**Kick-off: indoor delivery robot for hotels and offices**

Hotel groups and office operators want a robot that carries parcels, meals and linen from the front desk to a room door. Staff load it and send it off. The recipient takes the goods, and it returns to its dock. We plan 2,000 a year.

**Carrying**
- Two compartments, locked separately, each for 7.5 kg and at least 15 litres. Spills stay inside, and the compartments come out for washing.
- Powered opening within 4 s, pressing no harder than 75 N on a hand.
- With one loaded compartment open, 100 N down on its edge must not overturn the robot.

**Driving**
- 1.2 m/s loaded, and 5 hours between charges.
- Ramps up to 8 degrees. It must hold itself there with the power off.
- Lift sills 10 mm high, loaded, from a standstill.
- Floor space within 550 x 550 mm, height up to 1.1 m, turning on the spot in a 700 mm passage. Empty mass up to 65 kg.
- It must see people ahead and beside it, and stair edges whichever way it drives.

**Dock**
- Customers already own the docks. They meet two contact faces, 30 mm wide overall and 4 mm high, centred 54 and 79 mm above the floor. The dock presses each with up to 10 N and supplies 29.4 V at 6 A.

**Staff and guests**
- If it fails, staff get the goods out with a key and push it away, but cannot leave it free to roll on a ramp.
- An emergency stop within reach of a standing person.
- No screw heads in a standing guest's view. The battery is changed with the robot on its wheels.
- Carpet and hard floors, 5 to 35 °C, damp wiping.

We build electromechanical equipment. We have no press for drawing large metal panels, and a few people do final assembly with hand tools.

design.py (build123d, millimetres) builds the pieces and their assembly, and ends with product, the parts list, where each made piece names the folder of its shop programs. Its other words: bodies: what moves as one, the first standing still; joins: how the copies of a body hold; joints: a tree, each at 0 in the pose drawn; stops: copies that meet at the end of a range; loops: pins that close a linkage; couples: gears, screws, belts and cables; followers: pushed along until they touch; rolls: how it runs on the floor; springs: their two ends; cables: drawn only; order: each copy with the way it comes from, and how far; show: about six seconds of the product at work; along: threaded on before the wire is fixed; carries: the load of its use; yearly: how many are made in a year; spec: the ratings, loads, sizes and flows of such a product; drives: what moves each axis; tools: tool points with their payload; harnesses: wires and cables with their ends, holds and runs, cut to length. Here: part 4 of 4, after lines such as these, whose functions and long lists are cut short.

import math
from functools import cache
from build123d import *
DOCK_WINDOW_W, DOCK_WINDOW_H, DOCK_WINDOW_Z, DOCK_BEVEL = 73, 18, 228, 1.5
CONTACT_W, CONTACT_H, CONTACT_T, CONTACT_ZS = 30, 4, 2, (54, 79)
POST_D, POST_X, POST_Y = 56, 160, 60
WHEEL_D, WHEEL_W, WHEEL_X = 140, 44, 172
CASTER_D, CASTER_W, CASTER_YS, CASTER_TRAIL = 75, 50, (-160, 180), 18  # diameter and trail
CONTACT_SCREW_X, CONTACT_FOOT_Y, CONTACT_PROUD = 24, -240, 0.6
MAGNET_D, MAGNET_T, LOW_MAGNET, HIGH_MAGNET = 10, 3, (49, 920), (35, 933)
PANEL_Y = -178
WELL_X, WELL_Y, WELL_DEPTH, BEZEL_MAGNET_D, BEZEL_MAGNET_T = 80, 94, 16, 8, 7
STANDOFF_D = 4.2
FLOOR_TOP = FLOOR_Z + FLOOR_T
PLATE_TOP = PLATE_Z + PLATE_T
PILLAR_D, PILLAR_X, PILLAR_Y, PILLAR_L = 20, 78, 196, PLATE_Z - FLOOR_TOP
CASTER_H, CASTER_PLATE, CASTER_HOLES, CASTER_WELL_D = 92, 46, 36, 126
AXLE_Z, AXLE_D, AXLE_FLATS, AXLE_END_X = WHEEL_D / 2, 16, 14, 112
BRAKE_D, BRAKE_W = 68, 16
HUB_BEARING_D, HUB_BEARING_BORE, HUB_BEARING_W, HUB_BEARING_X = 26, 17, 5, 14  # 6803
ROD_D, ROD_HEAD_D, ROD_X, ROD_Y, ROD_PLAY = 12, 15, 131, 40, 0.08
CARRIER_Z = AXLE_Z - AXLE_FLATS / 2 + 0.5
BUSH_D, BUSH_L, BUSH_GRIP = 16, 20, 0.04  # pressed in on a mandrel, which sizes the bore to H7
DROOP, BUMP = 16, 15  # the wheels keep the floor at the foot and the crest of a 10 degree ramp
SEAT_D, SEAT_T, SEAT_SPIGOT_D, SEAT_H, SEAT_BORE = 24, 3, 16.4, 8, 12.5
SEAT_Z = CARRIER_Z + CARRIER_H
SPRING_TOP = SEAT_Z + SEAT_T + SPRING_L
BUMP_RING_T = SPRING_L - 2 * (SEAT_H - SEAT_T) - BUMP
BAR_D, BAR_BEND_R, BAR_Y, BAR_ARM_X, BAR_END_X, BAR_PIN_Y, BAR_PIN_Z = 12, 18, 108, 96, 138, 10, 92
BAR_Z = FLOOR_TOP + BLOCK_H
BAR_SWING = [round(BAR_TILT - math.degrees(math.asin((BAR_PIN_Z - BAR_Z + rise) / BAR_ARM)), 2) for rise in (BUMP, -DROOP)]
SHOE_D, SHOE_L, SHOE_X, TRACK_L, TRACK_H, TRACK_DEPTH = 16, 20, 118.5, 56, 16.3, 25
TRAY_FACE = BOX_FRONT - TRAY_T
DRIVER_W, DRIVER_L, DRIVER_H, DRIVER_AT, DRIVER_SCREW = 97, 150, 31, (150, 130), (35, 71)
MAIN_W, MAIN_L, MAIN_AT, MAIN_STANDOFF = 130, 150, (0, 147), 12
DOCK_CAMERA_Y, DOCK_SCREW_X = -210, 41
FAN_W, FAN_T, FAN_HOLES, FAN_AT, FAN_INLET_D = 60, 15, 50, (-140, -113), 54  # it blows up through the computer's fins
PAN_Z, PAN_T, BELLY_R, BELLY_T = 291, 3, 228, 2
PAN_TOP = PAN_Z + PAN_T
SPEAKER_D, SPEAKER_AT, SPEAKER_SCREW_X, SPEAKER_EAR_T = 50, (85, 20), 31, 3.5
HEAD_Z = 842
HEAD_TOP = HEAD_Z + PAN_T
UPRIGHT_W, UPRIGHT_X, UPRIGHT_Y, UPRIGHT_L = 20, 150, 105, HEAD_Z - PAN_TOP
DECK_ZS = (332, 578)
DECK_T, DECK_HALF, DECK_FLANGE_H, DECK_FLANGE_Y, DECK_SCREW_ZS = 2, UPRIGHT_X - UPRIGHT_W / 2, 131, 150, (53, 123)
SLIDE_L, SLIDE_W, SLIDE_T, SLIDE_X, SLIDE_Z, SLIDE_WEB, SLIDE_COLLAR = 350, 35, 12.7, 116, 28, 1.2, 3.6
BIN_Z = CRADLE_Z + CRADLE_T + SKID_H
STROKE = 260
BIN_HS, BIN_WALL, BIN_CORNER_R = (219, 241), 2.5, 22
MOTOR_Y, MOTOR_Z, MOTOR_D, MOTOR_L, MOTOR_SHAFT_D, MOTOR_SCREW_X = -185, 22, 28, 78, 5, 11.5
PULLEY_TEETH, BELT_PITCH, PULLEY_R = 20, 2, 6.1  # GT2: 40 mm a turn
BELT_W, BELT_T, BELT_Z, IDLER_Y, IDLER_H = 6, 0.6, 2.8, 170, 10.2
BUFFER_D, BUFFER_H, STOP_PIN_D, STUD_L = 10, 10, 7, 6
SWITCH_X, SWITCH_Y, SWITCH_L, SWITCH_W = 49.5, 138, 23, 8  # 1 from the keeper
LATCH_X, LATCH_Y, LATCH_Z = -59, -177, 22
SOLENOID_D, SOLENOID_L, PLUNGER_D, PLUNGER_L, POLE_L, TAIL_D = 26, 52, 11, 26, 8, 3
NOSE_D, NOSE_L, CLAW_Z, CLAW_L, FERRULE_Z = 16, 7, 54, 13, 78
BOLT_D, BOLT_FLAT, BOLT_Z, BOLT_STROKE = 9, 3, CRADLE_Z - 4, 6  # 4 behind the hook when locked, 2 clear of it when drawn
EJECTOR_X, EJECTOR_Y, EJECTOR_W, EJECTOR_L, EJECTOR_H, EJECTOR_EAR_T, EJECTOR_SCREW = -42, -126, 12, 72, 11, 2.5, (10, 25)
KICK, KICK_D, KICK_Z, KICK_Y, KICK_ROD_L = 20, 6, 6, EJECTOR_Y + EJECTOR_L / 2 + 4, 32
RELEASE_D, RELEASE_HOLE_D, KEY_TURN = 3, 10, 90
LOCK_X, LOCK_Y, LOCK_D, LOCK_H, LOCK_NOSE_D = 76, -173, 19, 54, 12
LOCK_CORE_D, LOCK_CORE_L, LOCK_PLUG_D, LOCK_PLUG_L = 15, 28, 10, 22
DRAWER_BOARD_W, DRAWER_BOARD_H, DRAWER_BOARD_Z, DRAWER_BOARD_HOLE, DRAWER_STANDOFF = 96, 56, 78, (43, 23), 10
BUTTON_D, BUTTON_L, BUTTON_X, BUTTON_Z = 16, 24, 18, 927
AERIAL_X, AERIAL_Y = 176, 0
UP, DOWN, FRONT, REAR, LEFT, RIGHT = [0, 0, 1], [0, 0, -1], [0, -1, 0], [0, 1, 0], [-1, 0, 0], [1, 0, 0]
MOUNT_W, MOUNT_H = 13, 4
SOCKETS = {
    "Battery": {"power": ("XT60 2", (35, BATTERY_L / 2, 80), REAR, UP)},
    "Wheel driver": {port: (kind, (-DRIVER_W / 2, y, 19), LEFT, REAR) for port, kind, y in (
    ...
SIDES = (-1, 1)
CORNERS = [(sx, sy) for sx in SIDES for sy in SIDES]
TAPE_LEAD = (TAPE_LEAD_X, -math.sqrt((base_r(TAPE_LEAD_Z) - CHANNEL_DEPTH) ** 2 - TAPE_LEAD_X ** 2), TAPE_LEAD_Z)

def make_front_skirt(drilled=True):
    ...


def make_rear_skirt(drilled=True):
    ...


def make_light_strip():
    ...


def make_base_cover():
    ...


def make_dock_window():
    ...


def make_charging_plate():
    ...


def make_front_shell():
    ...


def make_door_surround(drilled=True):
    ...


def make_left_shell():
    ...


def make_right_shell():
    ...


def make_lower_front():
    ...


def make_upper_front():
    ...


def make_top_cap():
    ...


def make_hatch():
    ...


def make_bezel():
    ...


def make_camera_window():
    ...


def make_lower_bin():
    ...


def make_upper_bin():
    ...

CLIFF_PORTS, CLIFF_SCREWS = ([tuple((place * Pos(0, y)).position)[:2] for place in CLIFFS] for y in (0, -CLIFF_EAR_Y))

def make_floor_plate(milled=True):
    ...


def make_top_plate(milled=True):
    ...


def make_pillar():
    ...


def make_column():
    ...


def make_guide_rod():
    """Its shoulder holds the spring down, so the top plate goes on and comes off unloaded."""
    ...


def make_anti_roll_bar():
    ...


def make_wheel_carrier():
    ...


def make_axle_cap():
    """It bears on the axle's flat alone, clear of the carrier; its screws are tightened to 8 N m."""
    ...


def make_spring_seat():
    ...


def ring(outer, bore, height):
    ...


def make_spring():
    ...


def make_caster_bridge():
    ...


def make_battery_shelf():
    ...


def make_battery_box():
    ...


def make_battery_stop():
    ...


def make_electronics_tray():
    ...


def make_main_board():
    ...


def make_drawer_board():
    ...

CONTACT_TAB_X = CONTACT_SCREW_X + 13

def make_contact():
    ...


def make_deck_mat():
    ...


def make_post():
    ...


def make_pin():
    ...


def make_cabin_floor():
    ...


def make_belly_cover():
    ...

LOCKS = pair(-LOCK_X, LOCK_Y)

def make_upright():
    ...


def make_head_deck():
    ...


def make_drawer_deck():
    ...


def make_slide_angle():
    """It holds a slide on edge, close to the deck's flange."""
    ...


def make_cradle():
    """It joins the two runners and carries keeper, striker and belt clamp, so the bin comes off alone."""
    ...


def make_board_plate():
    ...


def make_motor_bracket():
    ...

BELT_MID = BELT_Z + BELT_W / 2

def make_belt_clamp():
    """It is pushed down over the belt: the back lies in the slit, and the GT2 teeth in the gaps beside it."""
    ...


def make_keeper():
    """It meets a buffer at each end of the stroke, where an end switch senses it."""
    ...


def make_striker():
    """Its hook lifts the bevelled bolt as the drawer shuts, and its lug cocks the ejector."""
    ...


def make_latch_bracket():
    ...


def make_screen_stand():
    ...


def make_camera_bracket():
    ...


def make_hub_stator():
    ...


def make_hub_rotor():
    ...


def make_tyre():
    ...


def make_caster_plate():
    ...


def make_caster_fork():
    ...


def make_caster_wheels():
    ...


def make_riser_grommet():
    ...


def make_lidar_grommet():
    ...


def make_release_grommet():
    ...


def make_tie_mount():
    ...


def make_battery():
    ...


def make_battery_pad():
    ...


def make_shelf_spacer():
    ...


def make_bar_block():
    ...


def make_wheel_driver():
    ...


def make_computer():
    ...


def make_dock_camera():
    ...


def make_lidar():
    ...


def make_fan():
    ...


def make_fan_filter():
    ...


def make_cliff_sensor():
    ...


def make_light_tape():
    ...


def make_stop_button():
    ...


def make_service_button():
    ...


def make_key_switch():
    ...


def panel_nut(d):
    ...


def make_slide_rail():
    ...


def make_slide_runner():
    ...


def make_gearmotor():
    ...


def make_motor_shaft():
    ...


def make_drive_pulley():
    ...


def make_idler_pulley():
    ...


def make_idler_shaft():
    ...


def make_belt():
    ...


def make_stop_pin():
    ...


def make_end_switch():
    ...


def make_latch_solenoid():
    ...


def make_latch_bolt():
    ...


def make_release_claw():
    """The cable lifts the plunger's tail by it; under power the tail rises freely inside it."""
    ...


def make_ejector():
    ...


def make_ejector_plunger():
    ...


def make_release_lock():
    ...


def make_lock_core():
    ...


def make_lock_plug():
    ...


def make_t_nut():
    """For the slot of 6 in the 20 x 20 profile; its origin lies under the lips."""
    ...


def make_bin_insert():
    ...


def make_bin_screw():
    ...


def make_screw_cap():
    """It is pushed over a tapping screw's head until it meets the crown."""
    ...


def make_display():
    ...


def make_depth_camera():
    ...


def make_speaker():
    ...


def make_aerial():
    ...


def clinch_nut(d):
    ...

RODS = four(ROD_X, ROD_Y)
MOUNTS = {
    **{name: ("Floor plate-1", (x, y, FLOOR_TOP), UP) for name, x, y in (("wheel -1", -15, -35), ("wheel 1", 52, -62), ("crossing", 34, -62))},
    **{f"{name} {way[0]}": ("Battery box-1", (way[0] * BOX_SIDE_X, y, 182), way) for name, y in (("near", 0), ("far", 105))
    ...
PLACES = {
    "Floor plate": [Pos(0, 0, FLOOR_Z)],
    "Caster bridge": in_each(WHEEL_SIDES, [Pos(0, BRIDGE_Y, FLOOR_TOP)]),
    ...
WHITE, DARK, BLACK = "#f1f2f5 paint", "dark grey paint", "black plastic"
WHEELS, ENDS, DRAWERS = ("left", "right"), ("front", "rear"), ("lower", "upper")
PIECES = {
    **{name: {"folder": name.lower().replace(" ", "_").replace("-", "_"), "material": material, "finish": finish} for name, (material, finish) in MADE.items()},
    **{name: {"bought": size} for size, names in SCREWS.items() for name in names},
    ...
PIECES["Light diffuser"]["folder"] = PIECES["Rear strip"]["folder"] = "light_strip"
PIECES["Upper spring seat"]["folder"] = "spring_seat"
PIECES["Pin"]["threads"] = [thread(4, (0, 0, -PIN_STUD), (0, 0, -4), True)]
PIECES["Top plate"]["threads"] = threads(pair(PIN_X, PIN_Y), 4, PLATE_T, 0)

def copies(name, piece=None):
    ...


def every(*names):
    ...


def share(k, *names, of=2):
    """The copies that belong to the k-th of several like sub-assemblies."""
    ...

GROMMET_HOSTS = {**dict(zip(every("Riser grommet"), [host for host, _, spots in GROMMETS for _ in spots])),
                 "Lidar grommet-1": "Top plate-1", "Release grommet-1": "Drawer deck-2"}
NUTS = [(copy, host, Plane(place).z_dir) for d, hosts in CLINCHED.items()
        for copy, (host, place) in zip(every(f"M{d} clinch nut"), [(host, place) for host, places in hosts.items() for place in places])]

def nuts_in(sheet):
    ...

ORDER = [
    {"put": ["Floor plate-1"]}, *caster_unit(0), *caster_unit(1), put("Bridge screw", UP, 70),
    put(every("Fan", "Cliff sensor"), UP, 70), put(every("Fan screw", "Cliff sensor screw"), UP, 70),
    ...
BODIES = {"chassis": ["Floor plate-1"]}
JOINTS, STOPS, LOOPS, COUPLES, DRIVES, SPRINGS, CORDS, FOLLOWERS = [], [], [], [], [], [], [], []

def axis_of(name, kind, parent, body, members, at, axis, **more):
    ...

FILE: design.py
for k, (side, hand, end, tier) in enumerate(zip(SIDES, WHEELS, ENDS, DRAWERS)):
    carrier, fork, drawer, deck, bin_name = f"{hand} carrier", f"{end} fork", f"{tier} drawer", DECK_ZS[k], tier.capitalize()
    axis_of(f"{hand} suspension", "slide", "chassis", carrier,
            share(k, "Wheel carrier", "Hub motor stator", "Hub brake", "Axle cap", "Axle cap screw", "Spring seat")
            + share(k, "Bush", of=4) + share(k + 2, "Bush", of=4),
            [side * ROD_X, 0, AXLE_Z], UP, range=[-DROOP, BUMP])
    axis_of(f"{hand} wheel", "hinge", carrier, f"{hand} wheel", share(k, "Hub motor rotor", "Hub bearing", "Tyre"),
            [side * WHEEL_X, 0, AXLE_Z], RIGHT)
    axis_of(f"{end} swivel", "hinge", "chassis", fork, share(k, "Caster fork"), [0, CASTER_YS[k], CASTER_H], UP)
    axis_of(f"{end} caster wheel", "hinge", fork, f"{end} caster wheel", share(k, "Caster wheels"),
            [0, CASTER_YS[k] - CASTER_TRAIL, CASTER_D / 2], RIGHT)
    # Without power, the staff's key frees a lock's core under the hatch and pulls it; a Bowden cable lifts the claw, and the claw the bolt
    latch_z, lock_at = deck + LATCH_Z, [*LOCKS[k], HEAD_TOP + LOCK_H]
    axis_of(f"{tier} release", "slide", "chassis", f"{tier} lock core", share(k, "Lock core"), lock_at, UP, range=[0, BOLT_STROKE],
            after={f"{tier} key": KEY_TURN})
    axis_of(f"{tier} key", "hinge", f"{tier} lock core", f"{tier} lock plug", share(k, "Lock plug"), lock_at, UP, range=[0, KEY_TURN])
    axis_of(f"{tier} claw", "slide", "chassis", f"{tier} claw", share(k, "Release claw"), [LATCH_X, LATCH_Y, latch_z + CLAW_Z], UP,
            range=[0, BOLT_STROKE])
    axis_of(f"{tier} latch", "slide", "chassis", f"{tier} bolt", share(k, "Latch bolt"), [LATCH_X, LATCH_Y, latch_z + CLAW_Z], UP,
            range=[0, BOLT_STROKE])
    axis_of(f"{tier} ejector", "slide", "chassis", f"{tier} ejector", share(k, "Ejector plunger"), [EJECTOR_X, KICK_Y, deck + KICK_Z], REAR,
            range=[0, KICK])
    FOLLOWERS += [{"joint": f"{tier} ejector", "between": share(k, "Ejector plunger", "Striker"), "toward": 1},
                  {"joint": f"{tier} latch", "between": share(k, "Latch bolt", "Release claw"), "pushed": True}]
    # Before it opens, the robot creeps forward until the rear caster trails outward, under the drawer. The controller lets a drawer
    # out only as far as the other has gone in, so that the loaded robot stands on a slope
    axis_of(drawer, "slide", "chassis", drawer,
            [f"{bin_name} bin-1", f"{bin_name} front-1"] + nuts_in(f"Cradle-{k + 1}")
            + share(k, "Cradle", "Slide runner", "Runner screw", "Belt clamp", "Clamp screw", "Keeper", "Keeper screw", "Striker",
                    "Striker screw", "Bin insert", "Bin screw", "Front screw", "Screw cap"),
            [0, 0, deck + SLIDE_Z], REAR, range=[0, STROKE], after={f"{tier} latch": BOLT_STROKE})
    axis_of(f"{tier} pulley", "hinge", "chassis", f"{tier} pulley", share(k, "Motor shaft", "Drive pulley", "Pulley set screw"),
            [0, MOTOR_Y, deck + BELT_MID], UP)
    axis_of(f"{tier} idler", "hinge", "chassis", f"{tier} idler", share(k, "Idler pulley"), [0, IDLER_Y, deck + BELT_MID], UP)
    STOPS += [{"joint": f"{hand} suspension", "at": -DROOP, "between": [f"Wheel carrier-{k + 1}", f"Droop buffer-{2 * k + 1}"]},
              {"joint": f"{hand} suspension", "at": BUMP, "between": [f"Spring seat-{2 * k + 1}", f"Bump ring-{2 * k + 1}"]},
              {"joint": drawer, "at": 0, "between": [f"Keeper-{k + 1}", f"Drawer buffer-{2 * k + 1}"]},
              {"joint": drawer, "at": STROKE, "between": [f"Keeper-{k + 1}", f"Drawer buffer-{2 * k + 2}"]},
              *[{"joint": f"{tier} {joint}", "at": at, "between": share(k, piece, "Latch solenoid")}
                for joint, piece in (("latch", "Latch bolt"), ("claw", "Release claw")) for at in (0, BOLT_STROKE)]]
    COUPLES += [{"follows": f"{tier} pulley", "drive": drawer, "ratio": 360 / (PULLEY_TEETH * BELT_PITCH),
                 "between": share(k, "Drive pulley", "Belt clamp"), "belt": f"Belt-{k + 1}"},
                {"follows": f"{tier} idler", "drive": f"{tier} pulley", "ratio": 1, "between": share(k, "Idler pulley", "Drive pulley"),
                 "belt": f"Belt-{k + 1}"},
                {"follows": f"{tier} claw", "drive": f"{tier} release", "ratio": 1, "cable": True}]
    crossing = [["chassis", [(LATCH_X + LOCK_X) / 2, LATCH_Y, (latch_z + FERRULE_Z + DECK_ZS[1]) / 2 - 3], RIGHT],
                ["chassis", [*LOCKS[k], DECK_ZS[1] - 6], UP]]
    CORDS.append({"d": RELEASE_D, "finish": BLACK, "through": [
        [f"{tier} claw", [LATCH_X, LATCH_Y, latch_z + CLAW_Z + CLAW_L], UP], ["chassis", [LATCH_X, LATCH_Y, latch_z + FERRULE_Z], UP],
        *crossing * (k == 0), ["chassis", [*LOCKS[k], HEAD_TOP - NOSE_L], UP],
        [f"{tier} lock core", [*LOCKS[k], HEAD_TOP + LOCK_H - LOCK_CORE_L], UP]]})
    LOOPS.append({"between": [carrier, "anti-roll bar"], "type": "slot", "at": [side * (SHOE_X + SHOE_L / 2), BAR_PIN_Y, BAR_PIN_Z],
                  "axis": RIGHT, "along": REAR})
    DRIVES += [{"joint": f"{hand} wheel", "by": share(k, "Hub motor stator", "Hub motor rotor"), "rated": 5, "peak": 9, "speed": 984,
                "brake": True},
               {"joint": drawer, "by": share(k, "Gearmotor", "Motor shaft"), "rated": 40, "peak": 50, "speed": 100},
               {"joint": f"{tier} latch", "by": share(k, "Latch solenoid", "Latch bolt"), "rated": 5, "peak": 8, "speed": 60}]
    SPRINGS += [{"copy": copy, "from": [carrier, [x, y, SEAT_Z + SEAT_T]], "to": ["chassis", [x, y, SPRING_TOP]]}
                for copy, (x, y) in zip(share(k, "Spring"), RODS[2 * k:])]

axis_of("anti-roll bar", "hinge", "chassis", "anti-roll bar", every("Anti-roll bar", "Bar shoe"), [0, BAR_Y, BAR_Z], RIGHT,
        range=BAR_SWING)

# The hatch sticks to the camera bracket by four magnets; pressed at its top it tips out, and bares the brake button and three locks
axis_of("hatch", "slide", "chassis", "hatch", every("Hatch", "Magnet"), [0, PANEL_Y, BUTTON_Z], FRONT, range=[0, 90], loose=True,
        holds_by=["Magnet-1", "Camera bracket-1"])

JOINS = [
    *[[bush, f"Wheel carrier-{k // 2 % 2 + 1}", "press"] for k, bush in enumerate(every("Bush"))],
    *[[buffer, rod, "press"] for name in ("Bump ring", "Droop buffer") for buffer, rod in zip(every(name), every("Guide rod"))],
    *[[buffer, pin, "press"] for buffer, pin in zip(every("Drawer buffer"), every("Stop pin"))],
    *[[shoe, "Anti-roll bar-1", "press"] for shoe in every("Bar shoe")],
    *[[cap, head, "press"] for cap, head in zip(every("Screw cap"), every("Front screw"))],
    # The bezel clings to the heads of the cap's screws, and a suction cup lifts it off them
    *[[magnet, head, "magnet"] for magnet, head in zip(every("Bezel magnet"), every("Cap screw"))],
    # The filter clings under the steel floor plate, and peels off by hand from under the hem
    ["Fan filter-1", "Floor plate-1", "magnet"],
    *[[insert, f"{tier.capitalize()} bin-1", "press"] for k, tier in enumerate(DRAWERS) for insert in share(k, "Bin insert")],
    # Nuts and standoffs clinch: the sheet flows into a groove of their knurled shanks
    *[[copy, host, "press"] for copy, host, _ in NUTS],
    *[[standoff, "Electronics tray-1", "press"] for standoff in every("Main standoff")],
    *[[standoff, f"Board plate-{k // 4 + 1}", "press"] for k, standoff in enumerate(every("Drawer standoff"))],
    # Windows, strips and magnets are bonded; the others stick by adhesive tape
    *[[copy, f"{carrier}-1", "glue"] for name, carrier in (
        ("Light tape", "Front skirt"), ("Light diffuser", "Front skirt"), ("Rear strip", "Rear skirt"), ("Dock window", "Base cover"),
        ("Deck mat", "Base cover"), ("Belly cover", "Cabin floor"), ("Aerial", "Head deck"), ("Camera window", "Front shell"),
        ("Bezel magnet", "Bezel"), ("Magnet", "Hatch")) for copy in every(name)],
    ["Battery pad-1", "Electronics tray-1", "glue"], ["Battery pad-2", "Battery stop-1", "glue"],
    *[[copy, host, "glue"] for copy, (host, _, _) in zip(every("Tie mount"), MOUNTS.values())],
    *[[copy, host, "snap"] for copy, host in GROMMET_HOSTS.items()],
]


# ---------------------------------------------------------------- wiring
# Rails
#   PACK    25.2 V (21 to 29.4), battery, 15 A at most, main fuse 20 A
#   VDRIVE  25.2 V 12 A to the wheel driver, fuse 15 A: precharged, switched by relay K1, clamped, and sensed for a welded contact
#   RUN     25.2 V through the stop button, fuse 2 A. It feeds the drawer bus (1.4 A: two motors, and one latch at a time),
#           which so dies at once; the driver stops the wheels, and a second later K1 takes its supply away
#           and K2 lets the brakes close
#   BRAKE   25.2 V 0.7 A from the pack, fuse 1.5 A; K2 lifts the spring-applied brakes to drive. To push the robot, the yellow
#           service button lifts them only as long as it is held
#   DOCK    29.4 V 6 A from the charging contacts, fuse 8 A and an ideal diode: a flat or switched-off robot charges,
#           and the pack never feeds the contacts
#   +24V    fuse 5 A and the key switch; computer (fuse 3 A)
#   +12V    3 A step-down on the main board: display 1 A; light tape 0.4 A, fan 0.1 A and cliff sensors 0.2 A behind a fuse of 1 A
#   +5V and +3V3 on the boards; lidar and cameras take 5 V from the computer's USB ports
# Loads and inputs
#   hub motors, Hall sensors, encoders     wheel driver, "wheel" harnesses
#   gear motors, encoders, latches, end switches     drawer boards, "drawer" harnesses
#   stop button J3, light tape J9, fan J10, key switch and service button J5, brakes J12 and J13, cliff sensors J14     main board
#   lidar, dock camera, depth camera, display     computer;   speaker and aerials     display
def jack(board, ref, **more):
    return {"board": board, "ref": ref, **more}


def main(ref, **more):
    return jack("Main board-1", ref, **more)


def plug(name, port, copy=0, **more):
    kind, at, out, row = SOCKETS[name][port]
    mouth = Plane(PLACES[name][copy] * Plane(at, x_dir=row, z_dir=out).location)
    return {"on": f"{name}-{copy + 1}", "by": kind, "at": list(mouth.origin), "out": list(mouth.z_dir), "row": list(mouth.x_dir), **more}


def lead(copy, at, out, by="lead", **more):
    return {"on": copy, "by": by, "at": list(at), "out": out, **more}


def mount(name, along, bundle, **more):
    _, at, way = MOUNTS[name]
    return {"tie": f"Tie mount-{list(MOUNTS).index(name) + 1}", "at": list(Vector(at) + Vector(way) * (MOUNT_H + bundle / 2 + 0.1)),
            "along": along, **more}


def upright_tie(sx, sy, z, bundle):
    at = [sx * (UPRIGHT_X + 6), sy * (UPRIGHT_Y - (UPRIGHT_W + bundle) / 2 - 0.1), z]
    return {"tie": f"Upright-{CORNERS.index((sx, sy)) + 1}", "at": at, "along": UP}


def in_post(sx, sy):
    return [[sx * POST_X, sy * POST_Y, z] for z in (PLATE_TOP, PAN_Z)]


def cores(start, end, size, *lines):
    """Wires between two ends; each line is net, pin, pin, colour, amps."""
    return [[net, f"{start}.{a}", f"{end}.{b}", f"{size} {colour}", amps] for net, a, b, colour, amps in lines]


def harness(name, after, ends, runs, wires=(), holds=None, cables=()):
    return {"name": name, "after": after, "ends": ends, "holds": holds or {}, "runs": runs, "wires": list(wires), "cables": list(cables)}


def covered(cover, *via):
    return {"via": list(via), "cover": cover}


def usb(start, end, d=3.5):
    return {"kind": "USB cable", "d": d, "from": start, "to": end, "amps": 0.6}


def bus_cores(start, end):
    return (cores(start, end, "AWG22", ("+24V_RUN", 1, 1, "red", 1.4), ("GND", 2, 2, "black", 1.4))
            + cores(start, end, "AWG26", ("CANH", 3, 3, "yellow", 0.05), ("CANL", 4, 4, "green", 0.05)))


WHEELS_IN, TRAY_READY, BOARDS_IN = "Axle cap screw-8", "Main board screw-6", "Tray screw-4"
DECK_ON, FRAME_UP, HEAD_IN = "Lidar screw-2", "Upright top screw-4", "Head screw-2"


def wheel_harness(k):
    """A slack loop follows the suspension; the leads then pass under the tray and rise to the driver."""
    side, lane, low = SIDES[k], MOUNTS[("crossing", "wheel 1")[k]][1][0], FLOOR_TOP + 8
    sensors = zip(("+5V", "0V", "HU", "HV", "HW", "A", "B"), ("red", "black", "yellow", "green", "blue", "white", "grey"))
    holds = {"tie": mount(f"wheel {side}", (RIGHT, FRONT)[k], 7.4)}
    if k == 0:
        holds["crossing"] = mount("crossing", FRONT, 7.4)
        loop = [130, [-85, 6, 70], [-62, 0, 62], [-45, -30, 50], "tie", 70, [22, -38, low], "crossing"]
    else:
        loop = [130, [82, 6, 70], [56, -4, 62], [52, -36, 49], "tie"]
    holds["fork"] = {"at": [lane + 4, TRAY_FACE - 16, low], "along": FRONT}
    phases, signals = (DRIVER_AT[1] + SOCKETS["Wheel driver"][f"{port} {side}"][1][1] for port in ("phases", "sensors"))
    return harness(
        f"{WHEELS[k].capitalize()} wheel", WHEELS_IN,
        {"motor": lead(f"Hub motor stator-{k + 1}", (side * AXLE_END_X, 0, AXLE_Z), [-side, 0, 0], pitch=0.5),
         **{port: plug("Wheel driver", f"{port} {side}", after=BOARDS_IN) for port in ("phases", "sensors")},
         "brake": main(f"J{12 + k}", after=BOARDS_IN, keyed="both brake sockets are wired alike")},
        [covered("braid", "motor", *loop, 35, "fork"),
         ["fork", (120, 70)[k], [lane + 18, -112, 58], [lane / 2 + 50, -108, phases - 6], "phases"],
         ["fork", (150, 95)[k], [lane + 18, -114, 58], [lane / 2 + 54, -106, signals - 6], "sensors"],
         ["fork", 70, [lane + 2, -110, 66], [26 + 9 * k, -112, 79], "brake"]],
        cores("motor", "phases", "AWG18 silicone",
              *[(f"{phase}{k}", n, n, colour, 6.5) for n, (phase, colour) in enumerate(zip("UVW", ("yellow", "green", "blue")), 1)])
        + cores("motor", "sensors", "AWG28 silicone", *[(f"{net}_{k}", n + 3, n, colour, 0.05) for n, (net, colour) in enumerate(sensors, 1)])
        + cores("motor", "brake", "AWG26 silicone", ("+24V_BRAKE", 11, 1, "brown", 0.35), ("RELEASE", 12, 2, "violet", 0.35)), holds)


def drawer_harness(k):
    board, z = f"Drawer board-{k + 1}", DECK_ZS[k]
    switch_x, motor_nets = SWITCH_X + SWITCH_L / 2, ("MOTOR_A", "MOTOR_B", "+3V3", "GND", "HALL_A", "HALL_B")
    return harness(
        f"{DRAWERS[k].capitalize()} drawer", f"Board plate screw-{2 * k + 2}",
        {**{ref: jack(board, ref) for ref in ("J3", "J4", "J5", "J6")},
         "motor": lead(f"Gearmotor-{k + 1}", (MOTOR_D / 2 - 1, MOTOR_Y, z + MOTOR_Z + MOTOR_L - 5), RIGHT, row=REAR, pitch=1),
         "latch": lead(f"Latch solenoid-{k + 1}", (LATCH_X + SOLENOID_D / 2, LATCH_Y, z + LATCH_Z + 12), RIGHT, pitch=1.2),
         "shut": lead(f"End switch-{2 * k + 1}", (switch_x, -SWITCH_Y, z + SWITCH_W / 2), RIGHT, pitch=1),
         "out": lead(f"End switch-{2 * k + 2}", (switch_x, SWITCH_Y, z + SWITCH_W / 2), RIGHT, pitch=1)},
        [["motor", 135, [32, -185, z + 85], [46, -182, z + 30], [54, -170, z + 7], "nose", 120, [85, -146, z + 3], [86, -112, z + 2], "front"],
         ["shut", 110, [76, -133, z + 2], [81, -108, z + 2], "front"],
         ["latch", 130, [-24, -170, z + 30], [0, -167.5, z + 28], [28, -169, z + 22], [48, -166, z + 7], "nose"],
         ["front", 95, [98, -16, z + 4], [120, -3, z + 4], "window"],
         ["out", 110, [84, 128, z + 3], [92, 85, z + 4], "rear", 95, [98, 16, z + 4], [120, 3, z + 4], "window"],
         *[["window", 85, [168, y / 2, z + 18], [170, y, z + 52], ref] for ref, y in (("J3", -17), ("J4", -3), ("J5", 9), ("J6", 21))]],
        cores("J3", "motor", "AWG26",
              *[(net, n, n, colour, 0.5 if n < 3 else 0.02)
                for n, (net, colour) in enumerate(zip(motor_nets, ("red", "white", "blue", "black", "yellow", "green")), 1)])
        + cores("J4", "latch", "AWG26", ("VM", 1, 1, "red", 0.5), ("LATCH", 2, 2, "black", 0.5))
        + [wire for ref, end in (("J5", "shut"), ("J6", "out"))
           for wire in cores(ref, end, "AWG26", ("VM", 1, 1, "brown", 0.02), (end.upper(), 2, 2, "black", 0.01), ("GND", 3, 3, "blue", 0.02))],
        {"nose": mount(f"motor {k}", RIGHT, 3.5), "front": mount(f"front {k}", REAR, 4), "rear": mount(f"rear {k}", FRONT, 2),
         "window": {"at": [DECK_HALF + 8, 0, z + 6], "along": RIGHT}})


def aerial_harness(k):
    side = SIDES[k]
    return harness(
        f"{WHEELS[k].capitalize()} aerial", HEAD_IN,
        {"aerial": lead(f"Aerial-{k + 1}", (side * (AERIAL_X - 8), AERIAL_Y - 10, HEAD_TOP + 4), [-side, 0, 0]),
         "radio": plug("Display", f"aerial {side}")},
        [["aerial", 40, "tie", 145, [side * 102, -18, 858], [side * 104, -28, 886], [side * 112, 0, 908], "radio"]],
        holds={"tie": mount(f"aerial {side}", [-side, 0, 0], 1.8)}, cables=[{"kind": "coax", "d": 1.8, "from": "aerial", "to": "radio"}])


def cliff_harness():
    """It lies on the floor plate; one splice feeds the four sensors."""
    lines = (("+12V_AUX", "red", 0.17), ("GND", "black", 0.17), ("CANH", "yellow", 0.05), ("CANL", "green", 0.05))
    names, low = [f"{ENDS[sy > 0]} {WHEELS[sx > 0]}" for sx, sy in CORNERS], FLOOR_TOP + 2
    ways = (["root", 105, [-60, -77, low], [-92, -86, low]], ["tail", 145, [-25, 78, low], [-92, 80, low]],
            ["splice", 130, [30, -78, low], [88, -82, low]], ["tail", 145, [25, 78, low], [92, 80, low]])
    return harness(
        "Cliff sensors", "Bar block-2",
        {"board": main("J14", after=BOARDS_IN), "splice": {"by": "splice", "at": [0, -76, FLOOR_TOP + 6], "along": RIGHT},
         **{name: plug("Cliff sensor", "bus", k) for k, name in enumerate(names)}},
        [covered("twisted", "board", 80, [-32, -108, 70], [-44, -96, 52], [-42, -80, 46], "root"), ["root", 23, "splice"],
         covered("twisted", "splice", 92, [17, -62, low], [10, -30, low], "spine", 56, "tail"),
         *[covered("twisted", *way, f"{name} tie", 102, [x - sx * 4, y - sy * 30, 64], [x, y - sy * 8, 70], name)
           for way, name, (sx, sy), (x, y) in zip(ways, names, CORNERS, CLIFF_PORTS)]],
        [wire for end in ("board", *names)
         for wire in cores(end, "splice", "AWG26", *[(net, n, n, colour, amps) for n, (net, colour, amps) in enumerate(lines, 1)])],
        {"root": mount("cliff root", RIGHT, 3.5), "spine": mount("cliff spine", REAR, 3.5), "tail": mount("cliff tail", REAR, 3.5),
         **{f"{name} tie": mount(f"cliff {sx} {sy}", [0, sy, 0], 2.6) for name, (sx, sy) in zip(names, CORNERS)}})


# The front skirt's plug stands on the right front pillar; its loop lets the skirt be drawn right off before it is parted,
# and hangs too high to reach the caster
SKIRT_PLUG, SKIRT_TIE = [PILLAR_X - 15, 8 - PILLAR_Y, 195], [PILLAR_X - 11, 6 - PILLAR_Y, 163]
RISER_TIES = {"low": 320, "second": 468, "middle": 565, "high": 714, "top": 790}
RISER = ["low", 150, "second", 98, "middle", 150, "high", 77, "top"]
HARNESSES = [
    harness("Battery", BOARDS_IN, {"pack": plug("Battery", "power", after="Battery stop screw-2"), "board": main("J1")},
            [["pack", 135, [43, 188, 181], [62, 182, 182], [78, 150, 182], "far", 106, "near", 86, "tray", 205, [78, -90, 221], [80, -120, 198],
              [74, -136, 140], [56, -134, 104], "board"]],
            cores("pack", "board", "AWG12 silicone", ("GND", 1, 1, "black", 15), ("PACK", 2, 2, "red", 15)),
            {"far": mount("far 1", FRONT, 9), "near": mount("near 1", FRONT, 9), "tray": mount("tray 1", FRONT, 9, after="Pillar top screw-4")}),
    harness("Driver power", TRAY_READY, {"board": main("J2"), "driver": plug("Wheel driver", "power")},
            [["board", 90, [50, -126, 176], [56, -118, 160], [72, -100, 163], "driver"]],
            cores("board", "driver", "AWG14 silicone", ("GND", 1, 1, "black", 12), ("VDRIVE", 2, 2, "red", 12))),
    harness("Driver bus", TRAY_READY, {"board": main("J8"), "driver": plug("Wheel driver", "bus")},
            [covered("twisted", "board", 150, [-18, -112, 202], [20, -112, 198], [60, -106, 198], [80, -99, 186], "driver")],
            cores("board", "driver", "AWG26", ("CANH", 1, 1, "yellow", 0.05), ("CANL", 2, 2, "green", 0.05), ("GND", 3, 3, "black", 0.05),
                  ("+24V_RUN", 5, 4, "orange", 0.01))),
    harness("Computer", TRAY_READY, {"board": main("J7"), "computer": plug("Computer", "power")},
            [covered("twisted", "board", 150, [-14, -120, 214], [-60, -124, 220], [-94, -104, 224], "computer")],
            cores("board", "computer", "AWG22", ("+24V_PC", 1, 1, "red", 1), ("GND", 2, 2, "black", 1))
            + cores("board", "computer", "AWG24", ("CANH", 4, 3, "yellow", 0.05), ("CANL", 5, 4, "green", 0.05))),
    *map(wheel_harness, (0, 1)),
    harness("Fan", BOARDS_IN,
            {"fan": lead("Fan-1", (FAN_AT[0] + FAN_W / 2, FAN_AT[1] + 15, FLOOR_TOP + FAN_T / 2), RIGHT, pitch=1.2),
             "board": main("J10")},
            [["fan", 95, [-85, -102, 58], [-55, -112, 79], "board"]],
            cores("fan", "board", "AWG26", ("+12V_AUX", 1, 1, "red", 0.1), ("FAN", 2, 2, "black", 0.1))),
    harness("Stop button", BOARDS_IN, {"board": main("J3"), "button": plug("Emergency stop button", "contacts")},
            [covered("twisted", "board", 95, [-54, -114, 214], [-73, -102, 222], "tray", 86, "near", 106, "far", 275, [-74, 150, 182],
                     [-52, 176, 165], [-40, 184, 122], [6, 182, 116], [22, 174, 140], [6, 174, 155], "button")],
            cores("board", "button", "AWG22", ("+24V_STOP", 1, 1, "red", 1.5), ("+24V_RUN", 2, 2, "orange", 1.5))
            + cores("board", "button", "AWG24", ("STOP_SENSE", 5, 3, "white", 0.01), ("GND", 6, 4, "black", 0.01)),
            {"tray": mount("tray -1", REAR, 3.8, after="Pillar top screw-4"), "near": mount("near -1", REAR, 3.8), "far": mount("far -1", REAR, 3.8)}),
    harness("Dock camera", DECK_ON,
            {"camera": lead("Dock camera-1", (-25, DOCK_CAMERA_Y + 11, DOCK_WINDOW_Z), REAR), "computer": plug("Computer", "dock")},
            [["camera", 100, [-42, -174, 231], "tie", 115, [-138, -148, 230], [-143, -112, 233], "computer"]],
            holds={"tie": mount("dock", LEFT, 3.5)}, cables=[usb("camera", "computer")]),
    harness("Lidar", DECK_ON, {"lidar": plug("Lidar", "data"), "computer": plug("Computer", "lidar")},
            [["lidar", 115, [-6, -168, 222], [-35, -156, 218], "tie", 105, [-112, -140, 231], [-121, -110, 233], "computer"]],
            holds={"tie": mount("lidar", LEFT, 3)}, cables=[usb("lidar", "computer", 3)]),
    harness("Skirt tail", "Pillar foot screw-4",
            {"dock": main("J4"), "light": main("J9"),
             "socket": {"by": "Mini-Fit 2x2", "at": SKIRT_PLUG, "out": DOWN, "row": REAR, "mates": "Front skirt.plug"}},
            [["dock", 65, [16, -122, 94], [30, -130, 103], "bridge"], ["light", 95, [-12, -116, 94], [22, -128, 104], "bridge"],
             ["bridge", 102, [42, -176, 104], [63, -189, 122], "pillar", 22, "socket"]],
            cores("dock", "socket", "AWG18 silicone", ("DOCK", 1, 1, "red", 6), ("GND", 2, 2, "black", 6))
            + cores("light", "socket", "AWG26", ("+12V_AUX", 1, 3, "yellow", 0.42), ("TAPE", 2, 4, "white", 0.42)),
            {"bridge": mount("skirt tail", FRONT, 4.8),
             "pillar": {"tie": "Pillar-3", "at": SKIRT_TIE, "along": UP}}),
    harness("Front skirt", "Light tape-1",
            {**{pole: lead(f"Contact-{k + 1}", (CONTACT_TAB_X, CONTACT_FOOT_Y + CONTACT_T / 2, CONTACT_ZS[k]), RIGHT, "solder",
                           after="Contact screw-4") for k, pole in enumerate(("minus", "plus"))},
             "tape": lead("Light tape-1", TAPE_LEAD, REAR, pitch=1.2),
             "plug": {"by": "Mini-Fit 2x2", "at": SKIRT_PLUG, "out": UP, "row": REAR, "mates": "Skirt tail.socket",
                      "after": "@front skirt unit", "fitted_in_place": True}},
            [["minus", 75, [51, -235, 62], [50, -231, 85], "fork"], ["plus", 45, [49, -240, 88], "fork"],
             ["fork", 100, [45, -224, 140], [42, -211, 170], "tie"],
             ["tape", 62, [-53, -213, 192], "tape tie", 98, [24, -215, 166], [34, -215, 176], "tie"],
             covered("braid", "tie", 320, [-26, -203, 176], [-42, -194, 146], [-12, -186, 122], [12, -174, 138], [-8, -160, 158],
                     [-10, -164, 182], [24, -178, 198], [50, -186, 222], "plug")],
            [["DOCK", "plus.1", "plug.1", "AWG18 silicone red", 6], ["GND", "minus.1", "plug.2", "AWG18 silicone black", 6]]
            + cores("tape", "plug", "AWG26", ("+12V_AUX", 1, 3, "yellow", 0.42), ("TAPE", 2, 4, "white", 0.42)),
            {"fork": {"at": [46, -239, 115], "along": UP}, "tie": mount("charging", LEFT, 5.4), "tape tie": mount("tape", RIGHT, 2)}),
    cliff_harness(),
    *map(drawer_harness, (0, 1)),
    # The cabin's three tails drop through the posts and plug in behind the front skirt, where cabin and base part
    harness("Drawer bus", FRAME_UP,
            {"board": main("J6"), "lower": jack("Drawer board-1", "J1", keyed="both bus sockets are wired alike")},
            [covered("twisted", "board", 145, [20, -124, 216], [52, -146, 226], [86, -116, 226], "deck", 200, [140, -96, 226], [156, -68, 220],
                     *in_post(1, -1), "low", 120, [166, -78, 352], [178, -52, 390], "lower")],
            bus_cores("board", "lower"), {"deck": mount("bus", RIGHT, 3.2), "low": upright_tie(1, -1, RISER_TIES["low"], 3.2)}),
    harness("Drawer link", FRAME_UP,
            {"lower": jack("Drawer board-1", "J2", keyed="both bus sockets are wired alike"), "upper": jack("Drawer board-2", "J1")},
            [covered("twisted", "lower", 105, [178, -52, 422], [164, -84, 440], "second", 98, "middle", 120, [166, -78, 598], [178, -52, 636],
                     "upper")],
            bus_cores("lower", "upper"), {name: upright_tie(1, -1, RISER_TIES[name], 3.2) for name in ("second", "middle")}),
    harness("Head power", HEAD_IN,
            {"board": main("J5"), "display": plug("Display", "power"), "audio": plug("Display", "speaker"),
             "speaker": lead("Speaker-1", (SPEAKER_AT[0], SPEAKER_AT[1] + 15, PAN_TOP + 16), REAR, pitch=4),
             **{name: lead(copy, (side * BUTTON_X, PANEL_Y + BUTTON_L, BUTTON_Z), REAR, "screw", row=RIGHT, pitch=6)
                for name, copy, side in (("release", "Service button-1", -1), ("switch", "Key switch-1", 1))}},
            [covered("braid", "board", 115, [50, -130, 216], [76, -120, 228], "front", 91, "deck", 225, [102, 60, 228], [138, 64, 220],
                     *in_post(1, 1), *RISER, 125, [POST_X + 3, POST_Y + 3, HEAD_Z], [145, POST_Y, 860], "head"),
             ["head", 170, [88, 66, 856], [82, 95, 872], [106, 85, 890], [94, 55, 904], "display"], ["head", 80, "turn", 110, "panel"],
             ["low", 115, [146, 86, 304], [105, 70, 308], "speaker"], ["turn", 170, [52, -20, 858], [30, -50, 885], [4, -48, 918], "audio"],
             ["panel", 125, [42, -104, 880], [20, -126, 918], "switch"], ["panel", 150, [36, -100, 880], [-8, -118, 920], "release"]],
            cores("board", "switch", "AWG20", ("SWITCH", 4, 1, "red", 3), ("+24V", 1, 2, "orange", 3))
            + cores("board", "display", "AWG22", ("+12V", 2, 1, "yellow", 1), ("GND", 5, 2, "black", 1))
            + cores("board", "release", "AWG24", ("RELEASE", 3, 1, "white", 0.7), ("GND", 6, 2, "black", 0.7))
            + cores("audio", "speaker", "AWG26", ("SPK+", 1, 1, "violet", 0.8), ("SPK-", 2, 2, "grey", 0.8)),
            {"front": mount("head front", REAR, 5.6), "deck": mount("head", REAR, 5.6),
             **{name: upright_tie(1, 1, z, 5.6) for name, z in RISER_TIES.items()},
             "head": mount("riser", LEFT, 5.6), "turn": mount("turn", FRONT, 3.8), "panel": mount("buttons", FRONT, 3.8)}),
    harness("Head data", HEAD_IN,
            {"usb": plug("Computer", "camera"), "lan": plug("Computer", "display"), "camera": plug("Depth camera", "data"),
             "display": plug("Display", "data")},
            [["usb", 80, [-170, -72, 230], "foot"], ["lan", 80, [-185, -72, 229], "foot"],
             ["foot", 230, [-175, 6, 214], [-164, 42, 200], *in_post(-1, 1), *RISER, 75, "head"],
             ["head", 140, [-156, 72, 882], [-136, 84, 900], [-120, 58, 905], "display"],
             ["head", 100, [-140, 45, 876], "turn", 110, "deck", 140, [-42, -90, 880], [-10, -115, 908], "camera"]],
            holds={"foot": mount("data foot", REAR, 7.6), **{name: upright_tie(-1, 1, z, 7.6) for name, z in RISER_TIES.items()},
                   "head": {"at": [-POST_X, POST_Y, HEAD_TOP + 5], "along": UP}, "turn": mount("data", RIGHT, 3.8),
                   "deck": mount("camera", FRONT, 3.8)},
            cables=[usb("usb", "camera", 3.8), {"kind": "Cat6", "d": 3.8, "from": "lan", "to": "display"}]),
    *map(aerial_harness, (0, 1)),
]

if __name__ == "__main__":
    assembly = Compound(children=[
        *copies("Floor plate", make_floor_plate()),  # Floor plate
        *copies("Caster bridge", make_caster_bridge()),  # Caster bridge
        *copies("Caster plate", make_caster_plate()),  # Caster plate
        *copies("Caster fork", make_caster_fork()),  # Caster fork
        *copies("Caster wheels", make_caster_wheels()),  # Caster wheels
        *copies("Caster screw"),  # Caster screw
        *copies("Bridge screw"),  # Bridge screw
        *copies("Pillar", make_pillar()),  # Pillar
        *copies("Pillar foot screw"),  # Pillar foot screw
        *copies("Pillar top screw"),  # Pillar top screw
        *copies("Wheel carrier", make_wheel_carrier()),  # Wheel carrier
        *copies("Bush", ring(BUSH_D + BUSH_GRIP, ROD_D, BUSH_L)),  # Bush
        *copies("Hub motor stator", make_hub_stator()),  # Hub motor stator
        *copies("Hub motor rotor", make_hub_rotor()),  # Hub motor rotor
        *copies("Hub brake", ring(BRAKE_D, HUB_BEARING_BORE + 2, BRAKE_W)),  # Hub brake
        *copies("Hub bearing", ring(HUB_BEARING_D, HUB_BEARING_BORE, HUB_BEARING_W)),  # Hub bearing
        *copies("Tyre", make_tyre()),  # Tyre
        *copies("Axle cap", make_axle_cap()),  # Axle cap
        *copies("Axle cap screw"),  # Axle cap screw
        *copies("Guide rod", make_guide_rod()),  # Guide rod
        *copies("Droop buffer", ring(20, ROD_D - 0.4, CARRIER_Z - DROOP - FLOOR_TOP)),  # Droop buffer
        *copies("Bump ring", ring(16, ROD_D - 0.4, BUMP_RING_T)),  # Bump ring
        *copies("Spring seat", make_spring_seat()),  # Spring seat
        *copies("Upper spring seat", make_spring_seat()),  # Upper spring seat
        *copies("Spring", make_spring()),  # Spring
        *copies("Rod foot screw"),  # Rod foot screw
        *copies("Rod top screw"),  # Rod top screw
        *copies("Anti-roll bar", make_anti_roll_bar()),  # Anti-roll bar
        *copies("Bar shoe", ring(SHOE_D, BAR_D - 2 * BUSH_GRIP, SHOE_L)),  # Bar shoe
        *copies("Bar block", make_bar_block()),  # Bar block
        *copies("Bar block screw"),  # Bar block screw
        *copies("Fan filter", make_fan_filter()),  # Fan filter
        *copies("Fan", make_fan()),  # Fan
        *copies("Fan screw"),  # Fan screw
        *copies("Cliff sensor", make_cliff_sensor()),  # Cliff sensor
        *copies("Cliff sensor screw"),  # Cliff sensor screw
        *copies("Shelf spacer", make_shelf_spacer()),  # Shelf spacer
        *copies("Battery shelf", make_battery_shelf()),  # Battery shelf
        *copies("Battery", make_battery()),  # Battery
        *copies("Battery pad", make_battery_pad()),  # Battery pad
        *copies("Battery box", make_battery_box()),  # Battery box
        *copies("Box screw"),  # Box screw
        *copies("Battery stop", make_battery_stop()),  # Battery stop
        *copies("Battery stop screw"),  # Battery stop screw
        *copies("Electronics tray", make_electronics_tray()),  # Electronics tray
        *copies("Tray screw"),  # Tray screw
        *copies("Main standoff", ring(STANDOFF_D, 3, MAIN_STANDOFF)),  # Main standoff
        *copies("Main board", make_main_board()),  # Main board
        *copies("Main board screw"),  # Main board screw
        *copies("Wheel driver", make_wheel_driver()),  # Wheel driver
        *copies("Driver screw"),  # Driver screw
        *copies("Top plate", make_top_plate()),  # Top plate
        *copies("Post", make_post()),  # Post
        *copies("Post foot screw"),  # Post foot screw
        *copies("Post top screw"),  # Post top screw
        *copies("Column", make_column()),  # Column
        *copies("Column screw"),  # Column screw
        *copies("Computer", make_computer()),  # Computer
        *copies("Computer screw"),  # Computer screw
        *copies("Dock camera", make_dock_camera()),  # Dock camera
        *copies("Dock camera screw"),  # Dock camera screw
        *copies("Front skirt", make_front_skirt()),  # Front skirt
        *copies("Rear skirt", make_rear_skirt()),  # Rear skirt
        *copies("Skirt foot screw"),  # Skirt foot screw
        *copies("Charging plate", make_charging_plate()),  # Charging plate
        *copies("Contact", make_contact()),  # Contact
        *copies("Contact screw"),  # Contact screw
        *copies("Charging plate screw"),  # Charging plate screw
        *copies("Light tape", make_light_tape()),  # Light tape

        *copies("Light diffuser", make_light_strip()),  # Light diffuser
        *copies("Rear strip", make_light_strip()),  # Rear strip
        *copies("Emergency stop button", make_stop_button()),  # Emergency stop button
        *copies("Stop button nut", panel_nut(22)),  # Stop button nut
        *copies("Base cover", make_base_cover()),  # Base cover
        *copies("Dock window", make_dock_window()),  # Dock window
        *copies("Cover screw"),  # Cover screw
        *copies("Deck mat", make_deck_mat()),  # Deck mat
        *copies("Pin", make_pin()),  # Pin
        *copies("Lidar", make_lidar()),  # Lidar
        *copies("Lidar screw"),  # Lidar screw
        *copies("Cabin floor", make_cabin_floor()),  # Cabin floor
        *copies("Belly cover", make_belly_cover()),  # Belly cover
        *copies("Upright", make_upright()),  # Upright
        *copies("Upright foot screw"),  # Upright foot screw
        *copies("Upright top screw"),  # Upright top screw
        *copies("Drawer deck", make_drawer_deck()),  # Drawer deck
        *copies("Deck screw"),  # Deck screw
        *copies("T-nut", make_t_nut()),  # T-nut
        *copies("Slide angle", make_slide_angle()),  # Slide angle
        *copies("Angle screw"),  # Angle screw
        *copies("Slide rail", make_slide_rail()),  # Slide rail
        *copies("Slide runner", make_slide_runner()),  # Slide runner
        *copies("Slide screw"),  # Slide screw
        *copies("Runner screw"),  # Runner screw
        *copies("Cradle", make_cradle()),  # Cradle
        *copies("Motor bracket", make_motor_bracket()),  # Motor bracket
        *copies("Motor bracket screw"),  # Motor bracket screw
        *copies("Gearmotor", make_gearmotor()),  # Gearmotor
        *copies("Motor shaft", make_motor_shaft()),  # Motor shaft
        *copies("Motor screw"),  # Motor screw
        *copies("Drive pulley", make_drive_pulley()),  # Drive pulley
        *copies("Pulley set screw"),  # Pulley set screw
        *copies("Idler shaft", make_idler_shaft()),  # Idler shaft
        *copies("Idler pulley", make_idler_pulley()),  # Idler pulley
        *copies("Belt", make_belt()),  # Belt
        *copies("Belt clamp", make_belt_clamp()),  # Belt clamp
        *copies("Clamp screw"),  # Clamp screw
        *copies("Keeper", make_keeper()),  # Keeper
        *copies("Keeper screw"),  # Keeper screw
        *copies("Stop pin", make_stop_pin()),  # Stop pin
        *copies("Drawer buffer", ring(BUFFER_D, STOP_PIN_D - 0.3, BUFFER_H)),  # Drawer buffer
        *copies("End switch", make_end_switch()),  # End switch
        *copies("Switch screw"),  # Switch screw
        *copies("Striker", make_striker()),  # Striker
        *copies("Striker screw"),  # Striker screw
        *copies("Latch bracket", make_latch_bracket()),  # Latch bracket
        *copies("Latch solenoid", make_latch_solenoid()),  # Latch solenoid
        *copies("Latch bolt", make_latch_bolt()),  # Latch bolt
        *copies("Release claw", make_release_claw()),  # Release claw
        *copies("Latch nut", panel_nut(NOSE_D)),  # Latch nut
        *copies("Latch screw"),  # Latch screw
        *copies("Ejector", make_ejector()),  # Ejector
        *copies("Ejector plunger", make_ejector_plunger()),  # Ejector plunger
        *copies("Ejector screw"),  # Ejector screw
        *copies("Release lock", make_release_lock()),  # Release lock
        *copies("Lock core", make_lock_core()),  # Lock core
        *copies("Lock plug", make_lock_plug()),  # Lock plug
        *copies("Lock nut", panel_nut(LOCK_NOSE_D)),  # Lock nut
        *copies("Board plate", make_board_plate()),  # Board plate
        *copies("Board plate screw"),  # Board plate screw
        *copies("Drawer standoff", ring(STANDOFF_D, 3, DRAWER_STANDOFF)),  # Drawer standoff
        *copies("Drawer board", make_drawer_board()),  # Drawer board
        *copies("Drawer board screw"),  # Drawer board screw
        *copies("Lower bin", make_lower_bin()),  # Lower bin
        *copies("Upper bin", make_upper_bin()),  # Upper bin
        *copies("Bin insert", make_bin_insert()),  # Bin insert
        *copies("Bin screw", make_bin_screw()),  # Bin screw
        *copies("Lower front", make_lower_front()),  # Lower front
        *copies("Upper front", make_upper_front()),  # Upper front
        *copies("Front screw"),  # Front screw
        *copies("Screw cap", make_screw_cap()),  # Screw cap
        *copies("Head deck", make_head_deck()),  # Head deck
        *copies("Speaker", make_speaker()),  # Speaker
        *copies("Speaker screw"),  # Speaker screw
        *copies("Aerial", make_aerial()),  # Aerial
        *copies("Camera bracket", make_camera_bracket()),  # Camera bracket
        *copies("Depth camera", make_depth_camera()),  # Depth camera
        *copies("Camera screw"),  # Camera screw
        *copies("Service button", make_service_button()),  # Service button
        *copies("Key switch", make_key_switch()),  # Key switch
        *copies("Service button nut", panel_nut(BUTTON_D)),  # Service button nut
        *copies("Screen stand", make_screen_stand()),  # Screen stand
        *copies("Head screw"),  # Head screw
        *copies("Display", make_display()),  # Display
        *copies("Display screw"),  # Display screw
        *copies("Left shell", make_left_shell()),  # Left shell
        *copies("Right shell", make_right_shell()),  # Right shell
        *copies("Door surround", make_door_surround()),  # Door surround
        *copies("Sill screw"),  # Sill screw
        *copies("Front shell", make_front_shell()),  # Front shell
        *copies("Camera window", make_camera_window()),  # Camera window
        *copies("Shell screw"),  # Shell screw
        *copies("Top cap", make_top_cap()),  # Top cap
        *copies("Cap screw"),  # Cap screw
        *copies("Bezel", make_bezel()),  # Bezel
        *copies("Bezel magnet", ring(BEZEL_MAGNET_D, 0, BEZEL_MAGNET_T)),  # Bezel magnet
        *copies("M3 clinch nut", clinch_nut(3)),  # M3 clinch nut
        *copies("M4 clinch nut", clinch_nut(4)),  # M4 clinch nut
        *copies("Riser grommet", make_riser_grommet()),  # Riser grommet
        *copies("Lidar grommet", make_lidar_grommet()),  # Lidar grommet
        *copies("Release grommet", make_release_grommet()),  # Release grommet
        *copies("Tie mount", make_tie_mount()),  # Tie mount
        *copies("Hatch", make_hatch()),  # Hatch
        *copies("Magnet", ring(MAGNET_D, 0, MAGNET_T)),  # Magnet
    ])

product = {
    "name": "Indoor delivery robot",
    "yearly": 2000,
    "pieces": PIECES,
    "bodies": BODIES,
    "joins": JOINS,
    "joints": JOINTS,
    "stops": STOPS,
    "loops": LOOPS,
    "couples": COUPLES,
    "followers": FOLLOWERS,
    "springs": SPRINGS,
    "cables": CORDS,
    "drives": DRIVES,
    "rolls": {"along": FRONT,
              "wheels": [["left wheel", "Tyre-1"], ["right wheel", "Tyre-2"], ["front caster wheel", "Caster wheels-1"],
                         ["rear caster wheel", "Caster wheels-2"]]},
    "tools": [{"on": f"{tier.capitalize()} bin-1", "at": [0, 15, z + BIN_Z + BIN_WALL], "payload_kg": 7.5}
              for tier, z in zip(DRAWERS, DECK_ZS)],
    "carries": [{"on": [f"{tier.capitalize()} bin-1"], "newtons": 75} for tier in DRAWERS],
    "order": ORDER,
    "harnesses": HARNESSES,
    "show": [{"move": {"roll": -450}, "seconds": 1.5}, {"light": True, "seconds": 0.3},
             {"move": {"upper latch": BOLT_STROKE}, "seconds": 0.2}, {"move": {"upper drawer": STROKE}, "seconds": 2.6},
             {"move": {"upper latch": 0, "lower latch": BOLT_STROKE}, "seconds": 0.2},
             {"move": {"upper drawer": 0, "upper latch": BOLT_STROKE, "lower drawer": STROKE, "lower latch": 0}, "seconds": 2.6},
             {"move": {"upper latch": 0, "lower latch": BOLT_STROKE}, "seconds": 0.2},
             {"move": {"lower drawer": 0}, "seconds": 2.6}, {"move": {"lower latch": 0}, "seconds": 0.2},
             {"move": {"roll": -380, "front swivel": 180, "rear swivel": 180}, "seconds": 0.5}, {"move": {"roll": 0}, "seconds": 1.2}],
    "spec": {"grams": 55000, "size": [496, 500, 990], "volts": 25.2, "watts": 142, "run_hours": 5},
}
